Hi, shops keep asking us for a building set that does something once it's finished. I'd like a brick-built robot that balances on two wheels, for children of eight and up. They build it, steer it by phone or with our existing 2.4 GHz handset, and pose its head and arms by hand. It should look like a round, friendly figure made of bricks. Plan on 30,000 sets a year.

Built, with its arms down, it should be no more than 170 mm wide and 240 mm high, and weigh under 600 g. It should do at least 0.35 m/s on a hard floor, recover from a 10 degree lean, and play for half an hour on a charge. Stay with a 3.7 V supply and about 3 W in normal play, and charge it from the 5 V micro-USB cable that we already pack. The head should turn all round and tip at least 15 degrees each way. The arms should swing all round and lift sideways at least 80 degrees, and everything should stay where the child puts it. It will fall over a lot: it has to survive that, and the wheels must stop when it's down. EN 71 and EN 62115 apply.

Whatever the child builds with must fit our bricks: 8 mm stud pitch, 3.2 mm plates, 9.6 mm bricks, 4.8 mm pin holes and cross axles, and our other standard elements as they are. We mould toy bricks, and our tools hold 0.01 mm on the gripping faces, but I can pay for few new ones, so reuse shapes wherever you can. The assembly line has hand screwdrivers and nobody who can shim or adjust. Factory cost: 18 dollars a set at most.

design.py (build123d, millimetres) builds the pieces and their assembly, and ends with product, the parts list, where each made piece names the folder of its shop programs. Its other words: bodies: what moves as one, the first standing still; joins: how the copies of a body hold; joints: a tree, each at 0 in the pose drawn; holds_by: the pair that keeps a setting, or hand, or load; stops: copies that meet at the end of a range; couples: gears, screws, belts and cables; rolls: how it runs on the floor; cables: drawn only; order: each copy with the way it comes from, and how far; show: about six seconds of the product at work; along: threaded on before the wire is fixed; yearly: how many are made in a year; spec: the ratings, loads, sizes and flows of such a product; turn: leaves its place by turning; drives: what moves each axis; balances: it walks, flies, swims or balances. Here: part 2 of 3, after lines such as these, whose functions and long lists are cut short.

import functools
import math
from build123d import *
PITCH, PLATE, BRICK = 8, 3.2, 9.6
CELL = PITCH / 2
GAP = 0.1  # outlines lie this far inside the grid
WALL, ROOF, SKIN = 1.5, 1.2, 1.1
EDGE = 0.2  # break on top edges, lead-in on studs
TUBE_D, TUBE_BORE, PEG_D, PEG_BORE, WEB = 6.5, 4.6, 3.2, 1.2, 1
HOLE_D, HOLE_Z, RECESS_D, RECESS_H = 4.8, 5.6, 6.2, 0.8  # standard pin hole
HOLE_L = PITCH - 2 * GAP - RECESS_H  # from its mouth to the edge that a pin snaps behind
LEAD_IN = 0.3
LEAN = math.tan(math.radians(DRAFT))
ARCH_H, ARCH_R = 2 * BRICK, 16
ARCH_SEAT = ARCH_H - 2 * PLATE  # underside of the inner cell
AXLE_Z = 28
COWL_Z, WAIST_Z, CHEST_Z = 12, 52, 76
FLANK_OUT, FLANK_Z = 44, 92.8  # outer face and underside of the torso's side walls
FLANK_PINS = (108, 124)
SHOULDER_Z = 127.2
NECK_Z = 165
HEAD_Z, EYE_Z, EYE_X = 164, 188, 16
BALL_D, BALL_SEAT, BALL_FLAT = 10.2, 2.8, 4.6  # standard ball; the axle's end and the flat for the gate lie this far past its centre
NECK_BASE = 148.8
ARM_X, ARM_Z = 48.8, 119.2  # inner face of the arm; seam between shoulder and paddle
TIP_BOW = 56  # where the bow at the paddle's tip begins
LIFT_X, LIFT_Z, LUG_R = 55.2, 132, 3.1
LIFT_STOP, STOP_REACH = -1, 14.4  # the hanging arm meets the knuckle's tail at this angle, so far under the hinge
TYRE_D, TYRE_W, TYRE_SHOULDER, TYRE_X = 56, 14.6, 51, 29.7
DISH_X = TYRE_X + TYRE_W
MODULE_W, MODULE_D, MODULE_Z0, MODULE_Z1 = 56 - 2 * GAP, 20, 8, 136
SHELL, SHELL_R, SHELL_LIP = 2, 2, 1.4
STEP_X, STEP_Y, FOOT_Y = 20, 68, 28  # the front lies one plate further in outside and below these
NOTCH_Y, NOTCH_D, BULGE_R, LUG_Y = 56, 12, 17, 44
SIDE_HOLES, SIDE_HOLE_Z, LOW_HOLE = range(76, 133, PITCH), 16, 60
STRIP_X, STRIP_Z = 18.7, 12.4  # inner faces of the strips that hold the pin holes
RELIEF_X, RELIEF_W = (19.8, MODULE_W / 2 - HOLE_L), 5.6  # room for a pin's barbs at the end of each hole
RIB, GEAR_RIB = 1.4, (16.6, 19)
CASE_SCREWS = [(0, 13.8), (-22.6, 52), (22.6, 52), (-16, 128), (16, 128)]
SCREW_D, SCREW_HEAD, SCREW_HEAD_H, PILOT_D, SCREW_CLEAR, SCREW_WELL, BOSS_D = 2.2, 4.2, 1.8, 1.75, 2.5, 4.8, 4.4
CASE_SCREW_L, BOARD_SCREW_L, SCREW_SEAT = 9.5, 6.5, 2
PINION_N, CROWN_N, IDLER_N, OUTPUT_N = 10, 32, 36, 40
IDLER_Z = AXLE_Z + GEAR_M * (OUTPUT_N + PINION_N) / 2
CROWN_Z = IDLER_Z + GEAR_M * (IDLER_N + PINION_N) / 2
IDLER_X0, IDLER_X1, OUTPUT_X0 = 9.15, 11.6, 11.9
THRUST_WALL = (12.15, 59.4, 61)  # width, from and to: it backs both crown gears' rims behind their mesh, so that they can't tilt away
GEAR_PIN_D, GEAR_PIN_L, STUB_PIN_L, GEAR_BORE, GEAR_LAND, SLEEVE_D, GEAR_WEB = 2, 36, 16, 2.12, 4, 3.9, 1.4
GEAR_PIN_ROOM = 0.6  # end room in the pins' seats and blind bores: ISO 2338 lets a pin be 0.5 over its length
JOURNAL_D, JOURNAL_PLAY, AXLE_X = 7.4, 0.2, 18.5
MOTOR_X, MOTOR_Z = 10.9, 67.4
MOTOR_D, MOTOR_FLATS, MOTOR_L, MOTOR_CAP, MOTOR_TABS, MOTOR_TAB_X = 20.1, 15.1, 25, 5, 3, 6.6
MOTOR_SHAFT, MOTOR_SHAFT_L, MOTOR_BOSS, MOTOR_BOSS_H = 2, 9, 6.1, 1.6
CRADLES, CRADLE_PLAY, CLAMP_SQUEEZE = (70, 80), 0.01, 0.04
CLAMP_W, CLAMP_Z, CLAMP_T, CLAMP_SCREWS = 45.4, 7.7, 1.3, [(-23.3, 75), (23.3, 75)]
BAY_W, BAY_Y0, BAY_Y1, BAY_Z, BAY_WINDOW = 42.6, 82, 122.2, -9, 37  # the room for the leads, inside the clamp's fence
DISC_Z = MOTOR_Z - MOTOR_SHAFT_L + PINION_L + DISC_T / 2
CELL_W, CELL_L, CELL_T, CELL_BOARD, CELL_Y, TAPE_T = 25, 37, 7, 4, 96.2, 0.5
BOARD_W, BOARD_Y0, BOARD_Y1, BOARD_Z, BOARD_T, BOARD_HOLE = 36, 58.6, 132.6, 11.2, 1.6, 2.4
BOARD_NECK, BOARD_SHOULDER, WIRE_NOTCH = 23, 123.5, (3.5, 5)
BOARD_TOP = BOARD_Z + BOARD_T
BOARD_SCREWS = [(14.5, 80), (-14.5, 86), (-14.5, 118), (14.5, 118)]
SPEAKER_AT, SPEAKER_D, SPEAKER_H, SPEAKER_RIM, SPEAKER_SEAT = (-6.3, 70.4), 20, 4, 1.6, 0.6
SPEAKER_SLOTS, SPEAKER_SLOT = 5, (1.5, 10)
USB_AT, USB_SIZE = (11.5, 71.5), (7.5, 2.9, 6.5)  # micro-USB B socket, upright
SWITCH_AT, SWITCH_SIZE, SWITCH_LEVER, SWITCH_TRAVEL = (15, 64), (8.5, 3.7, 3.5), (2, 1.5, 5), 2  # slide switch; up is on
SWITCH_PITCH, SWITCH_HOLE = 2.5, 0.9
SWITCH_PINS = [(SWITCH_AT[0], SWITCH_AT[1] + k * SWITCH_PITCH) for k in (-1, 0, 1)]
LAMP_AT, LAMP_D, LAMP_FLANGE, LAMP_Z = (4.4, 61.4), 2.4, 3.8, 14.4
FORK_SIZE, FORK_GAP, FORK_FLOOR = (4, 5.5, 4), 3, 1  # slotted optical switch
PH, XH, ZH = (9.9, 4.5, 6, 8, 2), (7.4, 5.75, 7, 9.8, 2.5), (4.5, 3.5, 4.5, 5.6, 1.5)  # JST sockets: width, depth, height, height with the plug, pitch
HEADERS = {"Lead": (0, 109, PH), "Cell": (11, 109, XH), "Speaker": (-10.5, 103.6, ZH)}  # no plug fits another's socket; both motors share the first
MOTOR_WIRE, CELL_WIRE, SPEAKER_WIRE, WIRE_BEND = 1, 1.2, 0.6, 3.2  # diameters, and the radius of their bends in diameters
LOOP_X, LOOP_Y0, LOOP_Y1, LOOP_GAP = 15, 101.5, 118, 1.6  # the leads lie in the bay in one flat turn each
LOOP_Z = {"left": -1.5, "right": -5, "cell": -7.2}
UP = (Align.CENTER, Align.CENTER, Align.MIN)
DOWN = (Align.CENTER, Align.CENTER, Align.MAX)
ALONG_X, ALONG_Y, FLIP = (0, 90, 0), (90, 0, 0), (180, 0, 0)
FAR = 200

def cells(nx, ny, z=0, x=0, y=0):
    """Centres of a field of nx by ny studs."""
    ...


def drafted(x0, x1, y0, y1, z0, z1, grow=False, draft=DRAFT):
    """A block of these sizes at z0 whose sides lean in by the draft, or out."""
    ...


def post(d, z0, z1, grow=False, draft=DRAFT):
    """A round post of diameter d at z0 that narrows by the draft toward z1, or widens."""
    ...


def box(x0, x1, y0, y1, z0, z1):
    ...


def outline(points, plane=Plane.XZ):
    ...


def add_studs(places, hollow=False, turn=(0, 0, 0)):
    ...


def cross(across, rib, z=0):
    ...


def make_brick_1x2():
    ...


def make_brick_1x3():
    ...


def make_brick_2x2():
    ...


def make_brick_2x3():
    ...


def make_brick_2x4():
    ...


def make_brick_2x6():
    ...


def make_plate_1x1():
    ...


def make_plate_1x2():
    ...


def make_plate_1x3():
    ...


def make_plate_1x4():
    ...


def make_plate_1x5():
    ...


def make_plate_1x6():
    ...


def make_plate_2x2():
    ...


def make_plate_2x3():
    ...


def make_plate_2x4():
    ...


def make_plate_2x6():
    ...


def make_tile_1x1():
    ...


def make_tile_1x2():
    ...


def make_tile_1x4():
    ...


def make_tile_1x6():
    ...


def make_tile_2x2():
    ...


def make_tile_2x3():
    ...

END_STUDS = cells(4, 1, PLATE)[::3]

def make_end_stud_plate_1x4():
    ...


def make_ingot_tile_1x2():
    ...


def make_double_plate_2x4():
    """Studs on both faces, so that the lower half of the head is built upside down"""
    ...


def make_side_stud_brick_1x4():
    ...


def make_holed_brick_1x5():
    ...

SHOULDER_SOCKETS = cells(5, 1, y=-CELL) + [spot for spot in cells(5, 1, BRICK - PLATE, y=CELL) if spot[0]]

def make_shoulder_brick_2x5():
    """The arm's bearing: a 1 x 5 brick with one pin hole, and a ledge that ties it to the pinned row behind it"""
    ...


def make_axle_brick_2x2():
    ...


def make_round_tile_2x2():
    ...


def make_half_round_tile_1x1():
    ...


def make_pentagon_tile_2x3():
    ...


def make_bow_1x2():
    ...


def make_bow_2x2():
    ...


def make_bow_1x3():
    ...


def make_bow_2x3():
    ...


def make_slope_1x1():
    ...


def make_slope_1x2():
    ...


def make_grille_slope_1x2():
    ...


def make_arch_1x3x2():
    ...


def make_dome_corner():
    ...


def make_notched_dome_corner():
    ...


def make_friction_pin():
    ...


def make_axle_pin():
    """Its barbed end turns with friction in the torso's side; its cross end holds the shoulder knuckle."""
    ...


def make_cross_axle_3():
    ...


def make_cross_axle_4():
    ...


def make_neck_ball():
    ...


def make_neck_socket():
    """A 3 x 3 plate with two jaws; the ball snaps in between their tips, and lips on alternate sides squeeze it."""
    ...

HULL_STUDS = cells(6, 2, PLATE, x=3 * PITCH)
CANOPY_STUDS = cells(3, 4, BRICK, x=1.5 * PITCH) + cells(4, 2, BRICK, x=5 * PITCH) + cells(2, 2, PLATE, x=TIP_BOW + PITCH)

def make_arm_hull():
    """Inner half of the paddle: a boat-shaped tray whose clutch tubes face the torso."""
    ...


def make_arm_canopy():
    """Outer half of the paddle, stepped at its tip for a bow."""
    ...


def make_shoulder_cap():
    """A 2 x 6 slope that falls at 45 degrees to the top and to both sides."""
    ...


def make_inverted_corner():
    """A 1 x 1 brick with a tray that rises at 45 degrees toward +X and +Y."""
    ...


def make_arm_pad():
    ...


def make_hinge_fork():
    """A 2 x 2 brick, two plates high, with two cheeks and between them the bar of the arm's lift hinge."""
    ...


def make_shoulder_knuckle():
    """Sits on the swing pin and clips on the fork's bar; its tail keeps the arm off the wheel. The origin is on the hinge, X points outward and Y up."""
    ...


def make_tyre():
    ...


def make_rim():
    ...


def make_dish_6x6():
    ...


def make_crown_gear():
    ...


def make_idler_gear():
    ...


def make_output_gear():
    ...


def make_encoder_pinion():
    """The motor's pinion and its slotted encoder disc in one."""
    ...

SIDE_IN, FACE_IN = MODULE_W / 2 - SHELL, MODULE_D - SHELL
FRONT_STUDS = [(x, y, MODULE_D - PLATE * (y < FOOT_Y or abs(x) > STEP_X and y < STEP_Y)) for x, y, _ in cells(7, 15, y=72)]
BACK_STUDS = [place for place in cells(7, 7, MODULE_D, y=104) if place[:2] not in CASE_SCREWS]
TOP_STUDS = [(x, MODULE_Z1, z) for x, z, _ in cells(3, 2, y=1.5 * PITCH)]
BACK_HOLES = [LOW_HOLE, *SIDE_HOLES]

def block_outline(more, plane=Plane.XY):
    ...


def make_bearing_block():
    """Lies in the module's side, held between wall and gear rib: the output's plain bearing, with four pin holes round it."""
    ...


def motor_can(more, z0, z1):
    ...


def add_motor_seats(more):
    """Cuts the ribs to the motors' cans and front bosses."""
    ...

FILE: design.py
def make_motor_clamp():
    """Shuts the motors' seats from behind, and fences the leads in, away from seam and screws; it lies as the back shell does"""
    x, y0, y1 = CLAMP_W / 2, MOTOR_Z - RIB, BAY_Y1 + RIB
    with BuildPart() as part:
        with BuildSketch(Plane.XY.offset(CLAMP_Z)):
            with Locations((0, y0)):
                Rectangle(CLAMP_W, y1 - y0, align=(Align.CENTER, Align.MIN))
            with Locations((0, CLAMP_SCREWS[0][1])):
                RectangleRounded(2 * CLAMP_SCREWS[1][0] + BOSS_D, PITCH, WEB)  # ears
            with Locations((0, BAY_Y1 - ROOF - BAY_WINDOW / 2)):
                RectangleRounded(BAY_WINDOW, BAY_WINDOW, SHELL_R, mode=Mode.SUBTRACT)
            with Locations(*CLAMP_SCREWS):
                Circle(SCREW_CLEAR / 2, mode=Mode.SUBTRACT)
        extrude(amount=CLAMP_T)
        for y in (y0 + RIB / 2, *CRADLES):
            add(drafted(GAP - x, x - GAP, y - ROOF / 2, y + ROOF / 2, 2 * GAP, CLAMP_Z, grow=True))
        bay = BAY_W / 2
        add(drafted(-bay - ROOF, bay + ROOF, BAY_Y0, BAY_Y1 + ROOF, BAY_Z, CLAMP_Z, grow=True) - drafted(-bay, bay, 0, BAY_Y1, BAY_Z, CLAMP_Z))
        add_motor_seats(-CLAMP_SQUEEZE)
    return part.part


def shell_side(less, back):
    """Side view of a shell, or of the room in it."""
    top, depth, low = MODULE_Z1, MODULE_D - less, NOTCH_D - less
    chord = math.sqrt((BULGE_R - less) ** 2 - low**2)
    with BuildSketch(Plane.YZ) as side:
        with BuildLine():
            if back:
                step = NOTCH_Y + less
                Polyline((AXLE_Z + chord, low), (step, low), (step + GAP, depth), (top, depth), (top, 0), (0, 0), (0, low), (AXLE_Z - chord, low))
                ThreePointArc((AXLE_Z - chord, low), (AXLE_Z, BULGE_R - less), (AXLE_Z + chord, low))
            else:
                Polyline((0, depth), (top, depth), (top, 0), (0, 0), close=True)
        make_face()
        if not less:
            fillet(side.vertices().group_by(Axis.X)[-1].sort_by(Axis.Y)[-1], SHELL_R)
    return side.sketch


def rib(x0, x1, y0, y1, z0=0):
    return drafted(min(x0, x1), max(x0, x1), y0, y1, z0, MODULE_D, grow=True)


def shell_room(back):
    """The room in a shell, less the ribs that both shells have."""
    with BuildPart() as room:
        add(drafted(-SIDE_IN, SIDE_IN, MODULE_Z0 + SHELL, MODULE_Z1 - SHELL, 0, MODULE_D))
        extrude(shell_side(SHELL, back), FAR, both=True, mode=Mode.INTERSECT)
        add(rib(-RIB / 2, RIB / 2, 0, NOTCH_Y if back else CRADLES[1]), mode=Mode.SUBTRACT)
        for side in (1, -1):
            add(rib(side * GEAR_RIB[0], side * GEAR_RIB[1], 0, NOTCH_Y), mode=Mode.SUBTRACT)
            add(rib(side * STRIP_X, side * MODULE_W, SIDE_HOLES[0] - CELL + GAP, FAR, STRIP_Z), mode=Mode.SUBTRACT)
    return room.part


def shell_body(back):
    with BuildPart() as body:
        add(drafted(-MODULE_W / 2, MODULE_W / 2, MODULE_Z0, FAR, 0, MODULE_D + 1))
        extrude(shell_side(0, back), FAR, both=True, mode=Mode.INTERSECT)
    return body.part


def seam_ring(outer, inner, z0, z1):
    """A band along the seam, so far outside and inside the wall's inner face."""
    x, y0, y1 = SIDE_IN, MODULE_Z0 + SHELL, MODULE_Z1 - SHELL
    return box(-x - outer, x + outer, y0 - outer, y1 + outer, z0, z1) - box(-x + inner, x - inner, y0 + inner, y1 - inner, z0, z1)


def block_window(side):
    return Solid.extrude(block_outline(GAP / 2, Plane((side * (SIDE_IN - WEB), AXLE_Z, 0), (0, 1, 0), (1, 0, 0))).face(), (side * FAR, 0, 0))


def pin_relief(side, y):
    """The pocket behind a pin hole, cored from the seam; the strip's inner wall keeps the case shut."""
    r, (x0, x1), more = RELIEF_W / 2, sorted(side * x for x in RELIEF_X), (SIDE_HOLE_Z + SHELL_LIP) * LEAN
    with BuildPart() as pocket:
        with BuildSketch(Plane.YZ):
            with Locations((y, SIDE_HOLE_Z)):
                Circle(r)
            Polygon((y - r, SIDE_HOLE_Z), (y - r - EDGE, -SHELL_LIP), (y + r + EDGE, -SHELL_LIP), (y + r, SIDE_HOLE_Z), align=None)
        extrude(amount=MODULE_W, both=True)
        add(drafted(x0 - more, x1 + more, 0, FAR, -SHELL_LIP, MODULE_D), mode=Mode.INTERSECT)
    return pocket.part


def add_seats(holes, lugs=()):
    """What both shells have cut into them: gear pin seats, bearing windows and pin holes."""
    for y, length in ((CROWN_Z, GEAR_PIN_L), (IDLER_Z, GEAR_PIN_L), (AXLE_Z, STUB_PIN_L)):
        with Locations((0, y, 0)):
            Cylinder(GEAR_PIN_D / 2 + 0.01, length + GEAR_PIN_ROOM, rotation=ALONG_X, mode=Mode.SUBTRACT)
    for side in (1, -1):
        with Locations((side * GEAR_RIB[1], AXLE_Z, 0)):
            Cylinder(JOURNAL_D / 2 + 0.4, PITCH, rotation=ALONG_X, mode=Mode.SUBTRACT)
        add([block_window(side), *[pin_relief(side, y) for y in holes]], mode=Mode.SUBTRACT)
        with Locations(*[Location((side * MODULE_W / 2, y, SIDE_HOLE_Z), (0, side * 90, 0)) for y in (*holes, *lugs)]):
            CounterBoreHole(HOLE_D / 2, RECESS_D / 2, RECESS_H, HOLE_L + LEAD_IN)
    add_studs(TOP_STUDS, turn=(-90, 0, 0))


def make_front_shell():
    with BuildPart() as room:
        add(shell_room(False))
        add(box(-FAR, FAR, 0, FOOT_Y + SHELL, FACE_IN - PLATE, FAR), mode=Mode.SUBTRACT)
        add(rib(-FAR, FAR, MOTOR_Z - RIB, MOTOR_Z - 0.15), mode=Mode.SUBTRACT)  # carries the motors' front bosses
        for y in CRADLES:
            add(rib(-FAR, FAR, y - RIB / 2, y + RIB / 2), mode=Mode.SUBTRACT)
        add(rib(-STRIP_X - GAP, STRIP_X + GAP, MOTOR_Z + MOTOR_L + 0.2, MOTOR_Z + MOTOR_L + 0.2 + RIB, MOTOR_BOSS / 2 + 0.3), mode=Mode.SUBTRACT)  # end stop
        for side in (1, -1):
            add(box(*sorted((side * (STEP_X - SHELL), side * FAR)), 0, STEP_Y + SHELL, FACE_IN - PLATE, FAR), mode=Mode.SUBTRACT)
        for x, y in CASE_SCREWS:
            with Locations((x, y)):
                add(post(BOSS_D, 0, MODULE_D, grow=True), mode=Mode.SUBTRACT)
            if abs(x) > STRIP_X:
                add(rib(math.copysign(STRIP_X - 1, x), x, y - BOSS_D / 2 + 0.4, y + BOSS_D / 2 - 0.4), mode=Mode.SUBTRACT)
            if x:
                add(rib(math.copysign(min(abs(x), STRIP_X - 1), x), math.copysign(FAR, x), y - WEB / 2, y + WEB / 2, SHELL), mode=Mode.SUBTRACT)
    with BuildPart() as part:
        add(shell_body(False))
        add(box(-FAR, FAR, 0, FOOT_Y, MODULE_D - PLATE, FAR), mode=Mode.SUBTRACT)
        for side in (1, -1):
            add(box(*sorted((side * (STEP_X - GAP), side * FAR)), 0, STEP_Y, MODULE_D - PLATE, FAR), mode=Mode.SUBTRACT)
        add(room.part, mode=Mode.SUBTRACT)
        add(seam_ring(SHELL / 2 - GAP / 2, 0, -SHELL_LIP, 0))
        wide, y0, y1 = THRUST_WALL  # it also backs the board against a thumb on the switch or the charging plug
        add(drafted(-wide / 2, wide / 2, y0, y1, GAP - BOARD_Z, FACE_IN + GAP, grow=True))
        for x, y in CLAMP_SCREWS:
            with Locations((x, y)):
                add([post(BOSS_D - 2 * GAP, -CLAMP_Z, 0, grow=True), post(BOSS_D, -SHELL_LIP / 2, STRIP_Z + GAP, grow=True)])
            add(drafted(*sorted((x, math.copysign(SIDE_IN + GAP, x))), y - WALL, y + WALL, -SHELL_LIP / 2, STRIP_Z + GAP, grow=True))
        add_seats(SIDE_HOLES)
        add_motor_seats(CRADLE_PLAY)
        with Locations(*CASE_SCREWS, *[(x, y, -CLAMP_Z) for x, y in CLAMP_SCREWS]):
            add(post(PILOT_D + GAP, 0, CASE_SCREW_L), mode=Mode.SUBTRACT)
        add_studs(FRONT_STUDS, hollow=True)
    return part.part


def back_openings():
    """Speaker slots, the holes for socket, switch and lamp, and the wells of the case screws."""
    with BuildPart() as openings:
        with BuildSketch(Plane.XY.offset(FACE_IN)):
            with Locations((SPEAKER_AT[0], SPEAKER_AT[1] - 0.6)), GridLocations(2 * SPEAKER_SLOT[0], 0, SPEAKER_SLOTS, 1):
                SlotOverall(SPEAKER_SLOT[1], SPEAKER_SLOT[0], rotation=90)
            with Locations(USB_AT):
                RectangleRounded(USB_SIZE[0] + 0.8, USB_SIZE[1] + 0.8, 0.6)
            with Locations(LAMP_AT):
                Circle(LAMP_D / 2 + 0.05)
            with Locations(SWITCH_AT):
                RectangleRounded(SWITCH_LEVER[1] + 1, SWITCH_LEVER[0] + SWITCH_TRAVEL + 1, 0.5)
        extrude(amount=SHELL + 1)
        with Locations(*CASE_SCREWS):
            add(post(SCREW_WELL, SCREW_SEAT, MODULE_D + 1, grow=True))
            Cylinder(SCREW_CLEAR / 2, SCREW_SEAT, align=UP)
    return openings.part


def make_back_shell():
    well = SCREW_WELL / 2 + ROOF
    with BuildPart() as room:
        add(shell_room(True))
        for side in (1, -1):
            add(rib(side * STRIP_X, side * FAR, NOTCH_Y + 1, LOW_HOLE + CELL - GAP, STRIP_Z), mode=Mode.SUBTRACT)
        for x, y in CASE_SCREWS:
            with Locations((x, y)):
                add(post(2 * well, 0, MODULE_D, grow=True), mode=Mode.SUBTRACT)
            if x:
                add(rib(x, math.copysign(FAR, x), y - WEB, y + WEB, STRIP_Z if y > STEP_Y else 0), mode=Mode.SUBTRACT)
            if y < STEP_Y:
                add(rib(x - well * bool(x > 0) - WEB, x + well * bool(x < 0) + WEB, y - (WEB if x else SCREW_WELL), y + WEB), mode=Mode.SUBTRACT)
        with Locations(*BOARD_SCREWS):
            add(post(BOSS_D + 0.4, BOARD_TOP, MODULE_D, grow=True), mode=Mode.SUBTRACT)
        with BuildSketch(Plane.XY.offset(FACE_IN)):  # the speaker's seat
            with Locations(SPEAKER_AT):
                Circle(SPEAKER_D / 2 + 0.5)
                Circle(SPEAKER_D / 2 - SPEAKER_RIM, mode=Mode.SUBTRACT)
        extrude(amount=-SPEAKER_SEAT, mode=Mode.SUBTRACT)
        with BuildSketch(Plane.XY.offset(FACE_IN)):
            with Locations(SPEAKER_AT):
                Circle(SPEAKER_D / 2 + GAP + WEB)
                Circle(SPEAKER_D / 2 + GAP, mode=Mode.SUBTRACT)
        extrude(amount=-SPEAKER_SEAT - WEB, mode=Mode.SUBTRACT)
    with BuildPart() as lug:
        r, inner = CELL, MODULE_W / 2 - HOLE_L
        with BuildSketch(Plane.YZ):
            with Locations((LUG_Y, SIDE_HOLE_Z)):
                Circle(r)
            Polygon((LUG_Y - r, SIDE_HOLE_Z), (LUG_Y - r - GAP, NOTCH_D - 1), (LUG_Y + r + GAP, NOTCH_D - 1), (LUG_Y + r, SIDE_HOLE_Z), align=None)
        extrude(amount=FAR, both=True)
        add(drafted(-MODULE_W / 2, MODULE_W / 2, 0, FAR, 0, MODULE_D + 1), mode=Mode.INTERSECT)
        add(drafted(-inner, inner, 0, FAR, NOTCH_D - 1, MODULE_D + 1, grow=True), mode=Mode.SUBTRACT)
    with BuildPart() as part:
        add(shell_body(True))
        add(lug.part)
        add(room.part, mode=Mode.SUBTRACT)
        add(seam_ring(SHELL / 2 + GAP / 2, GAP, 0, SHELL_LIP + GAP), mode=Mode.SUBTRACT)
        add_seats(BACK_HOLES, [LUG_Y])
        add(back_openings(), mode=Mode.SUBTRACT)
        with Locations(*[(x, y, BOARD_TOP) for x, y in BOARD_SCREWS]):
            Cylinder(PILOT_D / 2, MODULE_D - ROOF - BOARD_TOP, align=UP, mode=Mode.SUBTRACT)
        add_studs(BACK_STUDS, hollow=True)
    return part.part


def make_light_pipe():
    with BuildPart() as part:
        Cylinder(LAMP_D / 2, SHELL, align=UP)
        chamfer(part.edges().group_by(Axis.Z)[-1], LEAD_IN)
        Cylinder(LAMP_FLANGE / 2, WEB, align=DOWN)
        Cylinder(LAMP_D / 2, FACE_IN - LAMP_Z, align=DOWN)
    return part.part


def board_outline():
    x, neck, notch = BOARD_W / 2, BOARD_NECK / 2, SPEAKER_AT[1]
    return [(-x, BOARD_Y0), (x, BOARD_Y0), (x, BOARD_SHOULDER), (neck + 1, BOARD_SHOULDER), (neck, BOARD_SHOULDER + 1), (neck, BOARD_Y1),
            (-neck, BOARD_Y1), (-neck, BOARD_SHOULDER + 1), (-neck - 1, BOARD_SHOULDER), (-x, BOARD_SHOULDER),
            (-x, notch + WIRE_NOTCH[1] / 2), (WIRE_NOTCH[0] - x - 1, notch + WIRE_NOTCH[1] / 2), (WIRE_NOTCH[0] - x, notch + WIRE_NOTCH[1] / 2 - 1),
            (WIRE_NOTCH[0] - x, notch - WIRE_NOTCH[1] / 2 + 1), (WIRE_NOTCH[0] - x - 1, notch - WIRE_NOTCH[1] / 2), (-x, notch - WIRE_NOTCH[1] / 2)]


def make_main_board():
    with BuildPart() as part:
        extrude(outline(board_outline(), Plane.XY), BOARD_T)
        with Locations(*BOARD_SCREWS):
            Cylinder(BOARD_HOLE / 2, FAR, mode=Mode.SUBTRACT)
        with Locations(*SWITCH_PINS):
            Cylinder(SWITCH_HOLE / 2, FAR, mode=Mode.SUBTRACT)
    return part.part


# ================================================================ bought parts
def make_motor():
    with BuildPart() as part:
        add(motor_can(0, MOTOR_CAP - MOTOR_L, 0))
        fillet(part.faces().sort_by(Axis.Z)[-1].edges(), 0.9)
        add(motor_can(-0.5, -MOTOR_L, MOTOR_CAP - MOTOR_L))  # end cap
        Cylinder(MOTOR_BOSS / 2, MOTOR_BOSS_H, align=UP)
        Cylinder(MOTOR_SHAFT / 2 + 0.02, 2 * MOTOR_BOSS_H + 2, mode=Mode.SUBTRACT)
        with Locations((0, 0, -MOTOR_L)):
            Cylinder(MOTOR_BOSS / 2, MOTOR_TABS / 2, align=DOWN)
            with GridLocations(2 * MOTOR_TAB_X, 0, 2, 1):
                Box(0.4, 2, MOTOR_TABS, align=DOWN)  # terminals
    return part.part


def make_motor_shaft():
    with BuildPart() as part:
        with Locations((0, 0, MOTOR_SHAFT_L)):
            Cylinder(MOTOR_SHAFT / 2, MOTOR_SHAFT_L + MOTOR_BOSS_H + 0.9, align=DOWN)
        chamfer(part.edges().group_by(Axis.Z)[-1], EDGE)
    return part.part


def make_cell():
    """A pouch cell with its protection board under tape at the lower end."""
    with BuildPart() as part:
        add(box(-CELL_W / 2, CELL_W / 2, CELL_BOARD, CELL_L, -CELL_T, 0))
        fillet(part.edges().filter_by(Axis.Y), 2)
        add(box(1 - CELL_W / 2, CELL_W / 2 - 1, 0, CELL_BOARD, 0.7 - CELL_T, -0.7))
    return part.part


def make_cell_tape():
    with BuildPart() as part:
        add(box(3 - CELL_W / 2, CELL_W / 2 - 3, CELL_BOARD + 2, CELL_L - 2, 0, TAPE_T))
    return part.part


def make_speaker():
    r = SPEAKER_D / 2
    with BuildPart() as part:
        revolve(outline([(0, -0.7), (3.6, -1.2), (r - SPEAKER_RIM, -0.4), (r - SPEAKER_RIM, 0), (r, 0), (r, -1), (r - 1.9, -1), (7.6, -2.5), (5, -2.5), (5, -SPEAKER_H), (0, -SPEAKER_H)]), Axis.Z)
        with Locations((-6.2, 0, -2.5)):
            Box(1.8, 3.8, 0.6, align=DOWN)  # terminals
    return part.part


def make_usb_socket():
    with BuildPart() as part:
        Box(*USB_SIZE, align=UP)
        chamfer(part.edges().filter_by(Axis.Z).group_by(Axis.Y)[0], 0.9)
        with Locations((0, 0.2, USB_SIZE[2])):
            Box(6.9, 1.85, 4, align=DOWN, mode=Mode.SUBTRACT)
            with Locations((0, 0.3, -0.8)):
                Box(5, 0.6, 4, align=DOWN)  # tongue
    return part.part


def make_switch_body():
    (long, wide, high), (lever_l, lever_w, _) = SWITCH_SIZE, SWITCH_LEVER
    with BuildPart() as part:
        Box(long - 0.4, wide - 0.4, high, align=UP)
        with Locations((0, 0, high)):
            Box(long, wide, high - 0.8, align=DOWN)  # steel frame
            Box(lever_l + SWITCH_TRAVEL + 0.2, lever_w + 0.2, 1, align=DOWN, mode=Mode.SUBTRACT)
        with GridLocations(SWITCH_PITCH, 0, 3, 1):
            Box(0.6, 0.4, 3.2, align=DOWN)  # terminals
    return part.part


def make_switch_lever():
    long, wide, high = SWITCH_LEVER
    with BuildPart() as part:
        with Locations((-SWITCH_TRAVEL / 2, 0, SWITCH_SIZE[2] + high)):
            Box(long, wide, high + 0.95, align=DOWN)
    return part.part


def make_encoder_fork():
    with BuildPart() as part:
        Box(*FORK_SIZE, align=DOWN)
        with Locations((0, 0, -FORK_FLOOR)):
            Box(FAR, FORK_GAP, FAR, align=DOWN, mode=Mode.SUBTRACT)
    return part.part


def plug(series, less=0):
    width, depth, _, mated, _ = series
    with BuildPart() as body:
        with Locations((0, 0, -WALL)):
            Box(width - 1.2 - less, depth - 1.2 - less, mated - WALL, align=DOWN)
            with Locations((0, depth / 2 - 0.6, 0)):
                Box(1, 1.2, mated - WALL, align=DOWN)  # key
    return body.part


def plug_socket(series):
    mouth = plug(series, 0.04)
    with BuildPart() as part:
        Box(*series[:3], align=DOWN)
        add(mouth, mode=Mode.SUBTRACT)
    return part.part


def make_lead_socket():
    return plug_socket(PH)


def make_lead_plug():
    return plug(PH)


def make_cell_socket():
    return plug_socket(XH)


def make_cell_plug():
    return plug(XH)


def make_speaker_socket():
    return plug_socket(ZH)


def make_speaker_plug():
    return plug(ZH)


def make_gear_pin(length=GEAR_PIN_L):
    with BuildPart() as part:
        Cylinder(GEAR_PIN_D / 2, length, align=UP)
        chamfer(part.edges().filter_by(GeomType.CIRCLE), EDGE)
    return part.part


def make_stub_pin():
    return make_gear_pin(STUB_PIN_L)


def tapping_screw(length):
    r, head = SCREW_D / 2, SCREW_HEAD / 2
    with BuildPart() as part:
        revolve(outline([(0, -length), (0.2, -length), (r, 1.76 - length), (r, 0), (head, 0), (head, 1.06), (1.4, SCREW_HEAD_H), (0, SCREW_HEAD_H)]), Axis.Z)
        extrude(cross(2.4, 0.5, SCREW_HEAD_H), -1, mode=Mode.SUBTRACT)
    return part.part


def make_case_screw():
    return tapping_screw(CASE_SCREW_L)


def make_board_screw():
    return tapping_screw(BOARD_SCREW_L)


# ================================================================ the kit: each shape's studs and the sockets that take studs
FINISH = {"Yellow": "#f9b606 plastic", "Dark grey": "#4c4b4e plastic", "Grey": "#6f6d70 plastic", "Light grey": "#9b9899 plastic",
          "Black": "#18181a plastic", "Cyan": "#05d3d8 plastic", "White": "#f1efe6 plastic", "Amber": "#ffdc48 plastic", "Clear": "clear"}
ARCH_SOCKETS = [(0, 0, ARCH_SEAT), (2 * PITCH, 0, 0)]
CLUTCH = {
    "double_plate_2x4": (cells(4, 2, PLATE) + cells(4, 2), []),
    "side_stud_brick_1x4": (cells(4, 1, BRICK) + cells(4, 1, HOLE_Z, y=-CELL), cells(4, 1)),
    "end_stud_plate_1x4": (END_STUDS, cells(4, 1)),
    "ingot_tile_1x2": ([], cells(2, 1)),
    "shoulder_brick_2x5": (cells(5, 1, BRICK, y=-CELL), SHOULDER_SOCKETS),
    "holed_brick_1x5": (cells(5, 1, BRICK), cells(5, 1)),
    "axle_brick_2x2": (cells(2, 2, BRICK), []),
    "round_tile_2x2": ([], cells(2, 2)),
    "half_round_tile_1x1": ([], cells(1, 1)),
    "pentagon_tile_2x3": ([], cells(2, 2)),
    "bow_1x2": ([], cells(2, 1)),
    "bow_2x2": ([], cells(2, 2)),
    "bow_1x3": ([], cells(3, 1)),
    "bow_2x3": ([], cells(3, 2)),
    "slope_1x1": ([], cells(1, 1)),
    "slope_1x2": ([], cells(1, 2)),
    "grille_slope_1x2": ([], cells(2, 1)),
    "arch_1x3x2": ([(0, 0, ARCH_H - PLATE)], ARCH_SOCKETS),
    "dome_corner": ([(0, 0, ARCH_H)], ARCH_SOCKETS[:1]),
    "notched_dome_corner": ([(0, 0, ARCH_H - PLATE)], ARCH_SOCKETS[:1]),
    "neck_socket": ([], cells(3, 3)),
    "arm_hull": (HULL_STUDS, cells(1, 4, x=CELL)),
    "arm_canopy": (CANOPY_STUDS, cells(6, 2, x=3 * PITCH)),
    "shoulder_cap": (cells(1, 4, BRICK, x=CELL), cells(2, 6)),
    "inverted_corner": (cells(1, 1, BRICK), cells(1, 1)),
    "arm_pad": ([], cells(4, 2) + cells(3, 4, x=CELL)),
    "hinge_fork": (cells(2, 2, 2 * PLATE), cells(2, 2)),
    "front_shell": (FRONT_STUDS + TOP_STUDS, []),
    "back_shell": (BACK_STUDS + TOP_STUDS, []),
}


def clutch(shape):
    family, _, size = shape.partition("_")
    if family not in ("brick", "plate", "tile"):
        return CLUTCH.get(shape, ([], []))
    ny, nx = map(int, size.split("x"))
    return [] if family == "tile" else cells(nx, ny, BRICK if family == "brick" else PLATE), cells(nx, ny)


# Pieces that aren't named by a colour and a shape: their colour and material
OWN = {
    "Front shell": ("Dark grey", "ABS"), "Back shell": ("Dark grey", "ABS"), "Bearing block": ("Dark grey", "acetal (POM)"), "Motor clamp": ("Dark grey", "ABS"),
    "Light pipe": ("Clear", "PC"), "Encoder pinion": ("Black", "acetal (POM)"), "Crown gear": ("White", "PA6"), "Idler gear": ("White", "acetal (POM)"),
    "Output gear": ("White", "PA6"), "Rim": ("Black", "ABS"), "Tyre": ("Black", "TPE"), "Cross axle 3": ("Black", "acetal (POM)"),
    "Cross axle 4": ("Black", "acetal (POM)"), "Friction pin": ("Black", "acetal (POM)"), "Axle pin": ("Black", "acetal (POM)"),
    "Neck ball": ("Dark grey", "PC"), "Neck socket": ("Dark grey", "ABS"),
    "Shoulder knuckle": ("Grey", "acetal (POM)"), "Hinge fork": ("Dark grey", "ABS"),
}
MOTOR = "small brushed DC motor 130, 3.7 V, 2.4 ohm, 11000 rpm, knurled shaft, with 100 nF suppression capacitor"
SWITCH = "slide switch SPDT, 8.5 x 3.7, 2 mm travel, lever 5"
BOUGHT = {
    "Motor": {"bought": MOTOR, "material": "steel", "finish": "zinc steel", "grams": 16.6},
    "Motor shaft": {"bought": MOTOR, "material": "steel", "finish": "steel", "grams": 0.27},
    "Cell": {"bought": "rechargeable lithium-polymer pouch cell 702535, 3.7 V, 0.6 Ah, 20 C, with protection board and thermistor", "material": "cell in aluminium foil", "finish": "aluminium", "grams": 12},
    "Cell tape": {"bought": "double-sided foam tape 19 x 29 x 0.5", "material": "foam", "finish": "white", "grams": 0.1},
    "Speaker": {"bought": "mylar toy speaker 20 mm, 8 ohm, 0.5 W", "material": "zinc steel", "finish": "zinc steel", "grams": 2.5},
    "USB socket": {"bought": "micro-USB B socket, upright, 5 V 1.8 A", "material": "stainless steel", "finish": "steel", "grams": 0.5},
    "Switch body": {"bought": SWITCH, "material": "zinc steel", "finish": "zinc steel", "grams": 0.24},
    "Switch lever": {"bought": SWITCH, "material": "pom", "finish": "black plastic", "grams": 0.04},
    "Encoder fork": {"bought": "slotted optical encoder sensor TCUT1300, two channels, 3 mm gap", "material": "pps", "finish": "black plastic", "grams": 0.1},
    "Lead socket": {"bought": "JST PH header B4B-PH-K, 4 poles, 2 A", "material": "pa6", "finish": "white plastic", "grams": 0.25},
    "Lead plug": {"bought": "JST PH plug PHR-4, keyed, 4 poles, 2 A", "material": "pa6", "finish": "white plastic", "grams": 0.22},
    "Speaker socket": {"bought": "JST ZH header B2B-ZR, 2 poles, 1 A", "material": "pa6", "finish": "white plastic", "grams": 0.07},
    "Speaker plug": {"bought": "JST ZH plug ZHR-2, keyed, 2 poles, 1 A", "material": "pa6", "finish": "white plastic", "grams": 0.04},
    "Cell socket": {"bought": "JST XH header B2B-XH-A, 2 poles, 3 A", "material": "pa6", "finish": "white plastic", "grams": 0.25},
    "Cell plug": {"bought": "JST XH plug XHP-2, keyed, 2 poles, 3 A", "material": "pa6", "finish": "white plastic", "grams": 0.2},
    "Gear pin": {"bought": f"ISO2338 {GEAR_PIN_D}x{GEAR_PIN_L}"},
    "Stub pin": {"bought": f"ISO2338 {GEAR_PIN_D}x{STUB_PIN_L}"},
    "Case screw": {"bought": f"TAPPING {SCREW_D}x{CASE_SCREW_L}"},
    "Board screw": {"bought": f"TAPPING {SCREW_D}x{BOARD_SCREW_L}"},
}


def colour_of(piece):
    return next((colour for colour in FINISH if piece.startswith(colour + " ")), "")


def shape_of(piece):
    return piece[len(colour_of(piece)):].strip().lower().replace(" ", "_")


def described(piece):
    if piece in BOUGHT:
        return BOUGHT[piece]
    if piece == "Main board":
        return {"folder": shape_of(piece), "material": "FR4", "finish": "green"}
    colour, material = OWN.get(piece) or (colour_of(piece), "PC" if colour_of(piece) == "Amber" else "ABS")
    return {"folder": shape_of(piece), "material": material, "finish": FINISH[colour]}


# ================================================================ the building booklet
PLACES, BODIES, JOINS, STUDS, SOCKETS = {}, {}, [], {}, {}
FRONT = Plane((0, 0, 0), (1, 0, 0), (0, -1, 0)).location  # X across, Y up, Z forward
SIDE = Plane((0, 0, 0), (0, 0, -1), (1, 0, 0)).location  # X down, Y back, Z to the right
HALF_TURN = Rot(0, 0, 180)
BACK = HALF_TURN * FRONT
HANDS = {"right": Location(), "left": HALF_TURN}


def point(frame, *at):
    return [round(v, 3) + 0.0 for v in (frame * Pos(*at)).position]


def way(frame, *along):
    return [round(b - a, 3) + 0.0 for a, b in zip(point(frame, 0, 0, 0), point(frame, *along))]


class Build:
    """Pieces that are put together in order; a Build goes into another as one group."""

    def __init__(self, name, body="torso"):
        self.name, self.body, self.steps = name, body, []

    def put(self, piece, place, comes=(0, 0, 1), travel=40, body=None, beside=False):
        """Places a copy, which comes along this direction of its own; beside: in one step with the copy before."""
        PLACES.setdefault(piece, []).append(place)
        copy = f"{piece}-{len(PLACES[piece])}"
        BODIES.setdefault(body or self.body, []).append(copy)
        for found, spots in zip((STUDS, SOCKETS), clutch(shape_of(piece))):
            found.update({tuple(round(v, 1) for v in point(place, *spot)): copy for spot in spots})
        if beside:
            self.steps[-1]["put"].append(copy)
        else:
            self.steps.append({"put": [copy], "from": way(place, *comes), "travel": travel} if self.steps else {"put": [copy]})
        return copy

    def lay(self, frame, level, *bricks, under=False):
        """A course of bricks, each (piece, x, y) or (piece, x, y, turn), pressed on from above or from under."""
        return [self.put(piece, frame * Location((x, y, level), (0, 0, *(turn or [0]))), (0, 0, -1 if under else 1)) for piece, x, y, *turn in bricks]

    def fit(self, group, comes, travel=60):
        self.steps += [{"group": group.name, "steps": group.steps}, {"put": ["@" + group.name], "from": comes, "travel": travel}]


def join(kind, one, *others):
    JOINS.extend([one, other, kind] for other in others)


def on_axle(hand, z, x=0):
    return HANDS[hand] * Pos(x, 0, z) * SIDE


def build_module(robot):
    shell = robot.put("Front shell", FRONT)
    train = Build("gear trains")  # each shaft, block and motor is laid into its open seats in turn; they stand here as one group
    for pin, length, z, wheel in (("Gear pin", GEAR_PIN_L, CROWN_Z, "Crown gear"), ("Gear pin", GEAR_PIN_L, IDLER_Z, "Idler gear"), ("Stub pin", STUB_PIN_L, AXLE_Z, "Output gear")):
        train.put(pin, on_axle("right", z, -length / 2))
        for hand in HANDS:
            train.put(wheel, on_axle(hand, z), body=f"{hand} {'wheel' if wheel == 'Output gear' else wheel.lower()}")
    for hand, turn in HANDS.items():
        train.put("Bearing block", on_axle(hand, AXLE_Z))
        motor, seat = Build(f"{hand} motor"), turn * Location((MOTOR_X, 0, MOTOR_Z), FLIP)
        motor.put("Motor", seat)
        shaft = motor.put("Motor shaft", seat, body=f"{hand} rotor", beside=True)
        join("press", motor.put("Encoder pinion", turn * Pos(MOTOR_X, 0, MOTOR_Z - MOTOR_SHAFT_L), (0, 0, -1), body=f"{hand} rotor"), shaft)
        train.fit(motor, [0, 0, 1])
    robot.fit(train, [0, 1, 0])
    tape = robot.put("Cell tape", FRONT * Pos(0, CELL_Y, FACE_IN - TAPE_T), (0, 0, -1))
    join("glue", tape, shell, robot.put("Cell", FRONT * Pos(0, CELL_Y, FACE_IN - TAPE_T), (0, 0, -1)))  # the tape sticks by itself
    robot.put("Motor clamp", BACK)
    for at in CLAMP_SCREWS:
        robot.put("Board screw", BACK * Pos(*at, CLAMP_Z + CLAMP_T))

    board = Build("board")
    main = board.put("Main board", BACK * Pos(0, 0, BOARD_Z))
    switch = BACK * Location((*SWITCH_AT, BOARD_TOP), (0, 0, 90))
    join("solder", main, board.put("USB socket", BACK * Pos(*USB_AT, BOARD_TOP)), board.put("Switch body", switch))
    board.put("Switch lever", switch, body="switch lever", beside=True)
    for x in (-MOTOR_X, MOTOR_X):
        join("solder", main, board.put("Encoder fork", BACK * Pos(x, DISC_Z, BOARD_Z), (0, 0, -1)))
    headers = [(kind, BACK * Pos(x, y, BOARD_Z)) for kind, (x, y, _) in HEADERS.items()]
    sockets = [board.put(f"{kind} socket", place, (0, 0, -1)) for kind, place in headers]
    join("solder", main, *sockets)

    back = Build("back half")
    lid = back.put("Back shell", BACK)
    join("glue", back.put("Speaker", BACK * Pos(*SPEAKER_AT, FACE_IN - SPEAKER_SEAT), (0, 0, -1)), lid)
    join("glue", back.put("Light pipe", BACK * Pos(*LAMP_AT, FACE_IN), (0, 0, -1)), lid)
    back.fit(board, [0, -1, 0])
    for at in BOARD_SCREWS:
        back.put("Board screw", BACK * Location((*at, BOARD_Z), FLIP))
    # The back half lies open beside the front, along the cell socket's side, while the plugs go in; it is then turned over onto it.
    for (kind, place), socket in zip(headers, sockets):  # the plugs hold by their friction locks, and pull out again by hand
        join("press", back.put(f"{kind} plug", place, (0, 0, -1)), socket)
    robot.fit(back, [0, 1, 0])
    for at in CASE_SCREWS:
        robot.put("Case screw", BACK * Pos(*at, SCREW_SEAT))


def build_deck(robot):
    """The grey deck between the shoulders, with the neck's socket in its middle."""
    top = Pos(0, 0, MODULE_Z1)
    robot.lay(top, 0, *[("Dark grey brick 2x3", 0, y) for y in (-12, 12)])
    robot.lay(top, BRICK, *[("Dark grey plate 1x5", 0, y) for y in (-16, -8, 8, 16)])
    robot.lay(Location(), NECK_BASE, ("Neck socket", 0, 0))
    for quarter in range(4):
        robot.lay(Rot(0, 0, 90 * quarter), NECK_BASE, ("Dark grey plate 1x4", 4, 16))
    for quarter in range(4):
        robot.lay(Rot(0, 0, 90 * quarter), NECK_BASE + PLATE, ("Dark grey tile 1x4", -4, 16))


def build_flank(robot, hand):
    """A side wall of the torso, two studs thick, pinned to the module; X runs outward."""
    frame, wall = HANDS[hand] * Pos(FLANK_OUT - PITCH, 0, 0), Build(f"{hand} flank")
    low, high = (z - HOLE_Z for z in FLANK_PINS)
    bearing = SHOULDER_Z - HOLE_Z
    wall.lay(frame, FLANK_Z, ("Yellow brick 2x3", 0, -8, 90))
    holed = wall.lay(frame, low, ("Yellow holed brick 1x5", -4, 0, 90))
    wall.lay(frame, FLANK_Z, ("Yellow brick 2x2", 0, 12), under=True)
    wall.lay(frame, low, ("Yellow brick 1x3", 4, 8, 90), ("Yellow brick 1x2", 4, -12, 90))
    wall.lay(frame, low + BRICK, ("Yellow plate 2x3", 0, -8, 90), ("Yellow plate 2x2", 0, 12))
    wall.lay(frame, high - PLATE, ("Yellow plate 2x3", 0, 8, 90), ("Yellow plate 2x2", 0, -12))
    holed += wall.lay(frame, high, ("Yellow holed brick 1x5", -4, 0, 90))
    wall.lay(frame, high, ("Yellow plate 1x5", 4, 0, 90))
    wall.lay(frame, bearing, ("Yellow shoulder brick 2x5", 0, 0, 90))
    wall.lay(frame, bearing + BRICK, *[("Yellow arch 1x3x2", -12, y) for _, y, _ in cells(1, 5)])
    wall.lay(frame, bearing + BRICK + ARCH_H - PLATE, ("Yellow plate 1x5", -12, 0, 90))
    rear = 1 if hand == "right" else -1
    wall.lay(frame, bearing + BRICK + ARCH_H, ("Yellow slope 1x2", -12, -12 * rear), ("Yellow slope 1x2", -12, 4 * rear), ("Yellow slope 1x1", -12, 16 * rear))
    for z, brick in zip(FLANK_PINS, holed):
        for y in (-SIDE_HOLE_Z, SIDE_HOLE_Z):
            place = HANDS[hand] * Pos(MODULE_W / 2 + GAP, y, z) * SIDE * Rot(0, 0, 90)
            join("snap", robot.put("Friction pin", place), "Front shell-1" if place.position.Y < 0 else "Back shell-1", brick)
    robot.fit(wall, way(frame, 1, 0, 0))


def lay_rounded_edge(build, frame, nx, ny, upper="Yellow dome corner"):
    """Arches and dome corners round a field whose corner cells lie nx and ny studs apart."""
    x, y = nx * CELL, ny * CELL
    build.lay(frame, 0, (upper, x, y), (upper, -x, y, 90), ("Yellow dome corner", -x, -y, 180), ("Yellow dome corner", x, -y, 270))
    for side in (1, -1):
        build.lay(frame, 0, *[("Yellow arch 1x3x2", along, side * y, side * 90) for along, _, _ in cells(nx - 1, 1)])
        build.lay(frame, 0, *[("Yellow arch 1x3x2", side * x, along, 90 - side * 90) for _, along, _ in cells(1, ny - 1)])

def build_panel(robot, face, marks):
    frame = face * Pos(0, CHEST_Z + 5 * PITCH, MODULE_D)
    for y, side in ((-16, 1), (0, -1), (16, 1)):
        robot.lay(frame, 0, ("Yellow brick 2x4", -12 * side, y), ("Yellow brick 2x3", 16 * side, y))
    robot.lay(frame, BRICK, *[("Yellow plate 2x6", x, 0, 90) for x in (-20, -4, 12)], ("Yellow plate 1x6", 24, 0, 90))
    robot.lay(frame, ARCH_SEAT, ("Yellow plate 2x4", -12, 0, 90), ("Yellow plate 1x4", 0, 0, 90), ("Yellow plate 2x4", 12, 0, 90))
    lay_rounded_edge(robot, frame, 6, 5, upper="Yellow notched dome corner")
    robot.lay(frame, ARCH_H - PLATE, ("Yellow tile 1x6", 0, 0, 90))
    for side in (1, -1):
        robot.lay(frame, ARCH_H - PLATE, ("Yellow tile 2x2", 12 * side, 16), (marks, 24 * side, 16, 90), ("Yellow tile 2x3", 16 * side, 0),
                  ("Yellow tile 2x2", 12 * side, -16), ("Yellow tile 1x1", 24 * side, -12))


def build_waist(robot):
    frame = FRONT * Pos(0, WAIST_Z, MODULE_D)
    robot.lay(frame, 0, ("Dark grey ingot tile 1x2", 0, 16, 90), ("Light grey plate 1x1", 0, 4))
    robot.lay(frame, PLATE, ("Light grey half round tile 1x1", 0, 4))
    for side, turn in ((1, 0), (-1, 180)):
        robot.lay(frame, 0, *[("Grey grille slope 1x2", 12 * side, y, turn) for y in (4, 12, 20)])
        robot.lay(frame, -PLATE, ("Light grey slope 1x2", 24 * side, 8, turn))


def build_cowl(robot):
    frame = FRONT * Pos(0, COWL_Z, MODULE_D)
    robot.lay(frame, -PLATE, ("Yellow plate 2x4", -12, 8), ("Yellow plate 2x3", 16, 8), ("Yellow plate 1x3", -24, 28, 90), ("Yellow plate 1x3", 24, 28, 90))
    robot.lay(frame, 0, ("Yellow plate 2x3", -16, 32), ("Yellow plate 2x4", 12, 32))
    for x, wide in ((-20, 2), (-8, 1), (0, 1), (8, 1), (20, 2)):
        robot.lay(frame, 0, (f"Yellow bow {wide}x3", x, 12, -90))
        robot.lay(frame, PLATE, (f"Yellow bow {wide}x2", x, 32, 90))


def build_head(robot):
    head, core = Build("head", "head"), Location()
    waist, brow = HEAD_Z + ARCH_H, HEAD_Z + ARCH_H + BRICK  # the arches of the lower and the upper corners stand here
    low, high = waist + PLATE, brow + BRICK  # the two courses with studs on their sides
    hub = head.lay(core, low - BRICK, ("Dark grey axle brick 2x2", 0, 0))[0]
    head.lay(core, low, ("Yellow side stud brick 1x4", 0, -4), ("Yellow side stud brick 1x4", 0, 4, 180))
    for level in (low + BRICK, high - PLATE):
        head.lay(core, level, ("Yellow plate 2x4", 0, 0))
    head.lay(core, high, ("Yellow side stud brick 1x4", 0, -4), ("Yellow side stud brick 1x4", 0, 4, 180))
    for turn in HANDS.values():
        head.lay(turn, waist, ("Yellow double plate 2x4", 24, 0), under=True)
        for level in (low, brow - PLATE):
            head.lay(turn, level, ("Yellow plate 2x3", 28, 0))
        head.lay(turn, brow, ("Yellow brick 1x2", 20, 0, 90))
        head.lay(turn, high, ("Yellow plate 1x2", 20, 0, 90))
        for frame, cover in ((turn * Pos(0, 0, brow), "Yellow plate 1x2"), (turn * Location((0, 0, waist), FLIP), "Yellow tile 1x2")):
            head.lay(frame, 0, ("Yellow arch 1x3x2", 20, -4), ("Yellow arch 1x3x2", 20, 4))
            head.lay(frame, ARCH_H - PLATE, (cover, 20, 0, 90))
    head.lay(core, brow + ARCH_H, ("Yellow tile 2x2", 0, 0), ("Amber pentagon tile 2x3", 16, 0), ("Amber pentagon tile 2x3", -16, 0, 180))
    for face, strip in ((FRONT, "Yellow end stud plate 1x4"), (BACK, "Yellow tile 1x4")):  # each eye stands on four studs
        frame = face * Pos(0, EYE_Z, PITCH)
        head.lay(frame, 0, ("Yellow brick 2x6", 0, 0))
        head.lay(frame, BRICK, ("Yellow plate 2x6", 0, 0))
        lay_rounded_edge(head, frame, 5, 1)
        head.lay(frame, ARCH_H - PLATE, (strip, 0, -4), (strip, 0, 4))
    head.lay(FRONT * Pos(0, EYE_Z, PITCH), ARCH_H, *[("Cyan round tile 2x2", x, 0, -90) for x in (-EYE_X, EYE_X)])  # their gates look down
    axle = head.put("Cross axle 3", Pos(0, 0, NECK_Z - BALL_SEAT), (0, 0, -1))
    ball = head.put("Neck ball", Pos(0, 0, NECK_Z), (0, 0, -1))
    join("press", axle, hub, ball)
    join("snap", ball, "Neck socket-1")
    robot.fit(head, [0, 0, 1])


def build_arm(robot, hand, number):
    arm, frame = Build(f"{hand} arm", f"{hand} arm"), on_axle(hand, ARM_Z, ARM_X)
    fork = arm.lay(frame, PLATE, ("Hinge fork", PITCH, 0))[0]
    arm.lay(frame, 0, ("Yellow arm hull", 0, 0), under=True)
    for level in (PLATE, 2 * PLATE):
        arm.lay(frame, level, ("Yellow plate 2x4", 32, 0))
    arm.lay(frame, -PLATE, ("Yellow plate 1x2", 0, -12), ("Yellow plate 1x2", 0, 12), under=True)
    arm.lay(frame, 0, ("Yellow inverted corner", -4, 12, 90), ("Yellow inverted corner", -4, -12, 180))
    arm.lay(frame, BRICK, ("Yellow arm canopy", 0, 0), ("Yellow shoulder cap", -8, 0))
    arm.lay(frame, BRICK + PLATE, ("Yellow bow 2x2", TIP_BOW + PITCH, 0))
    arm.lay(frame, 2 * BRICK, ("Yellow arm pad", 8, 0), ("Yellow slope 1x2", 28, 0), ("Amber pentagon tile 2x3", 40, 0))
    pin = robot.put("Axle pin", on_axle(hand, SHOULDER_Z, FLANK_OUT), body=f"{hand} shoulder")
    knuckle = robot.put("Shoulder knuckle", HANDS[hand] * Pos(LIFT_X, 0, LIFT_Z) * FRONT, (1, 0, 0), body=f"{hand} shoulder")
    join("snap", pin, f"Yellow shoulder brick 2x5-{number}")
    join("press", pin, knuckle)
    join("snap", fork, knuckle)
    robot.fit(arm, way(frame, 0, 0, 1))


def build_wheel(robot, hand, number):
    wheel = Build(f"{hand} wheel", f"{hand} wheel")
    rim = wheel.put("Rim", on_axle(hand, AXLE_Z, TYRE_X))
    wheel.put("Tyre", on_axle(hand, AXLE_Z, TYRE_X))  # stretched over the keys, and shut in by flange and dish
    axle = robot.put("Cross axle 4", on_axle(hand, AXLE_Z, AXLE_X), body=wheel.body)
    robot.fit(wheel, way(HANDS[hand], 1, 0, 0))
    join("press", axle, f"Output gear-{number}", rim, robot.put("Yellow dish 6x6", on_axle(hand, AXLE_Z, DISH_X), body=wheel.body))


ROBOT = Build("robot")
build_module(ROBOT)
build_deck(ROBOT)
for HAND in HANDS:
    build_flank(ROBOT, HAND)
build_cowl(ROBOT)
build_waist(ROBOT)
build_panel(ROBOT, FRONT, "Dark grey tile 1x2")
build_panel(ROBOT, BACK, "Yellow tile 1x2")
build_head(ROBOT)
for NUMBER, HAND in enumerate(HANDS, 1):
    build_wheel(ROBOT, HAND, NUMBER)
    build_arm(ROBOT, HAND, NUMBER)
JOINS += [[upper, lower, "press"] for upper, lower in sorted({(SOCKETS[spot], STUDS[spot]) for spot in SOCKETS if spot in STUDS})]


def copies(piece, shape):
    return [place * shape for place in PLACES[piece]]


if __name__ == "__main__":
    assembly = Compound(children=[
        *copies("Front shell", make_front_shell()),  # Front shell
        *copies("Gear pin", make_gear_pin()),  # Gear pin
        *copies("Crown gear", make_crown_gear()),  # Crown gear
        *copies("Idler gear", make_idler_gear()),  # Idler gear
        *copies("Stub pin", make_stub_pin()),  # Stub pin
        *copies("Output gear", make_output_gear()),  # Output gear
        *copies("Bearing block", make_bearing_block()),  # Bearing block
        *copies("Motor", make_motor()),  # Motor
        *copies("Motor shaft", make_motor_shaft()),  # Motor shaft
        *copies("Encoder pinion", make_encoder_pinion()),  # Encoder pinion
        *copies("Cell tape", make_cell_tape()),  # Cell tape
        *copies("Cell", make_cell()),  # Cell
        *copies("Motor clamp", make_motor_clamp()),  # Motor clamp
        *copies("Main board", make_main_board()),  # Main board
        *copies("USB socket", make_usb_socket()),  # USB socket
        *copies("Switch body", make_switch_body()),  # Switch body
        *copies("Switch lever", make_switch_lever()),  # Switch lever
        *copies("Encoder fork", make_encoder_fork()),  # Encoder fork
        *copies("Lead socket", make_lead_socket()),  # Lead socket
        *copies("Cell socket", make_cell_socket()),  # Cell socket
        *copies("Speaker socket", make_speaker_socket()),  # Speaker socket
        *copies("Back shell", make_back_shell()),  # Back shell
        *copies("Speaker", make_speaker()),  # Speaker
        *copies("Light pipe", make_light_pipe()),  # Light pipe
        *copies("Board screw", make_board_screw()),  # Board screw
        *copies("Lead plug", make_lead_plug()),  # Lead plug
        *copies("Cell plug", make_cell_plug()),  # Cell plug
        *copies("Speaker plug", make_speaker_plug()),  # Speaker plug
        *copies("Case screw", make_case_screw()),  # Case screw
        *copies("Dark grey brick 2x3", make_brick_2x3()),  # Dark grey brick 2x3
        *copies("Dark grey plate 1x5", make_plate_1x5()),  # Dark grey plate 1x5
        *copies("Neck socket", make_neck_socket()),  # Neck socket
        *copies("Dark grey plate 1x4", make_plate_1x4()),  # Dark grey plate 1x4
        *copies("Dark grey tile 1x4", make_tile_1x4()),  # Dark grey tile 1x4
        *copies("Yellow brick 2x3", make_brick_2x3()),  # Yellow brick 2x3
        *copies("Yellow holed brick 1x5", make_holed_brick_1x5()),  # Yellow holed brick 1x5
        *copies("Yellow brick 2x2", make_brick_2x2()),  # Yellow brick 2x2
        *copies("Yellow brick 1x3", make_brick_1x3()),  # Yellow brick 1x3
        *copies("Yellow brick 1x2", make_brick_1x2()),  # Yellow brick 1x2
        *copies("Yellow plate 2x3", make_plate_2x3()),  # Yellow plate 2x3
        *copies("Yellow plate 2x2", make_plate_2x2()),  # Yellow plate 2x2
        *copies("Yellow plate 1x5", make_plate_1x5()),  # Yellow plate 1x5
        *copies("Yellow shoulder brick 2x5", make_shoulder_brick_2x5()),  # Yellow shoulder brick 2x5
        *copies("Yellow arch 1x3x2", make_arch_1x3x2()),  # Yellow arch 1x3x2
        *copies("Yellow slope 1x1", make_slope_1x1()),  # Yellow slope 1x1
        *copies("Friction pin", make_friction_pin()),  # Friction pin
        *copies("Yellow plate 2x4", make_plate_2x4()),  # Yellow plate 2x4
        *copies("Yellow plate 1x3", make_plate_1x3()),  # Yellow plate 1x3
        *copies("Yellow bow 2x3", make_bow_2x3()),  # Yellow bow 2x3
        *copies("Yellow bow 2x2", make_bow_2x2()),  # Yellow bow 2x2
        *copies("Yellow bow 1x3", make_bow_1x3()),  # Yellow bow 1x3
        *copies("Yellow bow 1x2", make_bow_1x2()),  # Yellow bow 1x2
        *copies("Dark grey tile 1x2", make_tile_1x2()),  # Dark grey tile 1x2
        *copies("Dark grey ingot tile 1x2", make_ingot_tile_1x2()),  # Dark grey ingot tile 1x2
        *copies("Light grey plate 1x1", make_plate_1x1()),  # Light grey plate 1x1
        *copies("Light grey half round tile 1x1", make_half_round_tile_1x1()),  # Light grey half round tile 1x1
        *copies("Grey grille slope 1x2", make_grille_slope_1x2()),  # Grey grille slope 1x2
        *copies("Light grey slope 1x2", make_slope_1x2()),  # Light grey slope 1x2
        *copies("Yellow brick 2x4", make_brick_2x4()),  # Yellow brick 2x4
        *copies("Yellow plate 2x6", make_plate_2x6()),  # Yellow plate 2x6
        *copies("Yellow plate 1x6", make_plate_1x6()),  # Yellow plate 1x6
        *copies("Yellow plate 1x4", make_plate_1x4()),  # Yellow plate 1x4
        *copies("Yellow notched dome corner", make_notched_dome_corner()),  # Yellow notched dome corner
        *copies("Yellow dome corner", make_dome_corner()),  # Yellow dome corner
        *copies("Yellow tile 1x6", make_tile_1x6()),  # Yellow tile 1x6
        *copies("Yellow tile 2x2", make_tile_2x2()),  # Yellow tile 2x2
        *copies("Yellow tile 2x3", make_tile_2x3()),  # Yellow tile 2x3
        *copies("Yellow tile 1x1", make_tile_1x1()),  # Yellow tile 1x1
        *copies("Yellow tile 1x2", make_tile_1x2()),  # Yellow tile 1x2
        *copies("Dark grey axle brick 2x2", make_axle_brick_2x2()),  # Dark grey axle brick 2x2
        *copies("Yellow side stud brick 1x4", make_side_stud_brick_1x4()),  # Yellow side stud brick 1x4
        *copies("Yellow double plate 2x4", make_double_plate_2x4()),  # Yellow double plate 2x4
        *copies("Yellow plate 1x2", make_plate_1x2()),  # Yellow plate 1x2
        *copies("Amber pentagon tile 2x3", make_pentagon_tile_2x3()),  # Amber pentagon tile 2x3
        *copies("Yellow brick 2x6", make_brick_2x6()),  # Yellow brick 2x6
        *copies("Yellow end stud plate 1x4", make_end_stud_plate_1x4()),  # Yellow end stud plate 1x4
        *copies("Yellow tile 1x4", make_tile_1x4()),  # Yellow tile 1x4
        *copies("Cyan round tile 2x2", make_round_tile_2x2()),  # Cyan round tile 2x2
        *copies("Cross axle 3", make_cross_axle_3()),  # Cross axle 3
        *copies("Neck ball", make_neck_ball()),  # Neck ball
        *copies("Rim", make_rim()),  # Rim
        *copies("Tyre", make_tyre()),  # Tyre
        *copies("Cross axle 4", make_cross_axle_4()),  # Cross axle 4
        *copies("Yellow dish 6x6", make_dish_6x6()),  # Yellow dish 6x6
        *copies("Hinge fork", make_hinge_fork()),  # Hinge fork
        *copies("Shoulder knuckle", make_shoulder_knuckle()),  # Shoulder knuckle
        *copies("Yellow arm hull", make_arm_hull()),  # Yellow arm hull
        *copies("Yellow inverted corner", make_inverted_corner()),  # Yellow inverted corner
        *copies("Yellow arm canopy", make_arm_canopy()),  # Yellow arm canopy
        *copies("Yellow shoulder cap", make_shoulder_cap()),  # Yellow shoulder cap
        *copies("Yellow arm pad", make_arm_pad()),  # Yellow arm pad
        *copies("Yellow slope 1x2", make_slope_1x2()),  # Yellow slope 1x2
        *copies("Axle pin", make_axle_pin()),  # Axle pin
    ])


def hinge(name, on, moves, at, axis, **more):
    return {"name": name, "type": "hinge", "on": on, "moves": moves, "at": at, "axis": axis, **more}


def side_joints(hand, number):
    turn = HANDS[hand]
    return [
        hinge(f"{hand} wheel", "torso", f"{hand} wheel", point(turn, TYRE_X, 0, AXLE_Z), [1, 0, 0]),
        hinge(f"{hand} idler gear", "torso", f"{hand} idler gear", point(turn, IDLER_X0, 0, IDLER_Z), [1, 0, 0]),
        hinge(f"{hand} crown gear", "torso", f"{hand} crown gear", point(turn, IDLER_X0, 0, CROWN_Z), [1, 0, 0]),
        hinge(f"{hand} rotor", "torso", f"{hand} rotor", point(turn, MOTOR_X, 0, MOTOR_Z), [0, 0, 1]),
        hinge(f"{hand} swing", "torso", f"{hand} shoulder", point(turn, FLANK_OUT, 0, SHOULDER_Z), [-1, 0, 0], holds_by=[f"Axle pin-{number}", f"Yellow shoulder brick 2x5-{number}"]),
        hinge(f"{hand} lift", f"{hand} shoulder", f"{hand} arm", point(turn, LIFT_X, 0, LIFT_Z), way(turn, 0, -1, 0), range=[LIFT_STOP, 92], holds_by=[f"Hinge fork-{number}", f"Shoulder knuckle-{number}"]),
    ]


def side_couples(hand, number):
    return [
        {"follows": f"{hand} idler gear", "drive": f"{hand} wheel", "ratio": -OUTPUT_N / PINION_N, "between": [f"Idler gear-{number}", f"Output gear-{number}"]},
        {"follows": f"{hand} crown gear", "drive": f"{hand} idler gear", "ratio": -IDLER_N / PINION_N, "between": [f"Crown gear-{number}", f"Idler gear-{number}"]},
        {"follows": f"{hand} rotor", "drive": f"{hand} crown gear", "ratio": CROWN_N / PINION_N * (1 if hand == "right" else -1), "between": [f"Encoder pinion-{number}", f"Crown gear-{number}"]},
    ]


def lead(header, place, pole, d, *corners):
    """One wire from its part round these corners of the back shell's frame, and up into its plug so many pitches from the middle."""
    x, y, (*_, mated, pitch) = HEADERS[header]
    x, (_, last_y, last_z) = x + place * pitch, corners[-1]
    corners = [Vector(at) for at in (*corners, (x, last_y, last_z), (x, y, last_z), (x, y, BOARD_Z - mated))]
    corners = [at for at, before in zip(corners, [None, *corners]) if at != before]
    ways = [(end - start).normalized() for start, end in zip(corners, corners[1:])]
    run = [(corners[0], ways[0])]
    for corner, before, after in zip(corners[1:], ways, ways[1:]):
        reach = WIRE_BEND * d * math.tan(math.radians(before.get_angle(after)) / 2)
        run += [(corner - before * reach, before), (corner + after * reach, after)]
    run.append((corners[-1], ways[-1]))
    return {"d": d, "finish": "red plastic" if pole > 0 else "black plastic", "through": [["torso", point(BACK, *at), way(BACK, *along)] for at, along in run]}


def motor_lead(hand, pole):
    side, z, more = 1 if hand == "left" else -1, LOOP_Z[hand], pole * LOOP_GAP / 2
    tab, start, turn = side * (MOTOR_X + pole * MOTOR_TAB_X), MOTOR_Z + MOTOR_L + MOTOR_TABS, -side * (LOOP_X + more)
    return lead("Lead", side * (1 + pole / 2), pole, MOTOR_WIRE, (tab, start, 0), (tab, start + 2, 0), (tab, start + 5, z),
                (tab, LOOP_Y1 + more, z), (turn, LOOP_Y1 + more, z), (turn, LOOP_Y0 - more, z))


def cell_lead(pole):
    z, more = LOOP_Z["cell"], pole * LOOP_GAP / 2
    y, turn = CELL_Y + CELL_BOARD / 2 - more, -LOOP_X - more
    return lead("Cell", pole / 2, pole, CELL_WIRE, (PITCH, y, TAPE_T + CELL_T - 0.7 - FACE_IN), (PITCH, y, z), (turn, y, z), (turn, LOOP_Y1 + more, z))
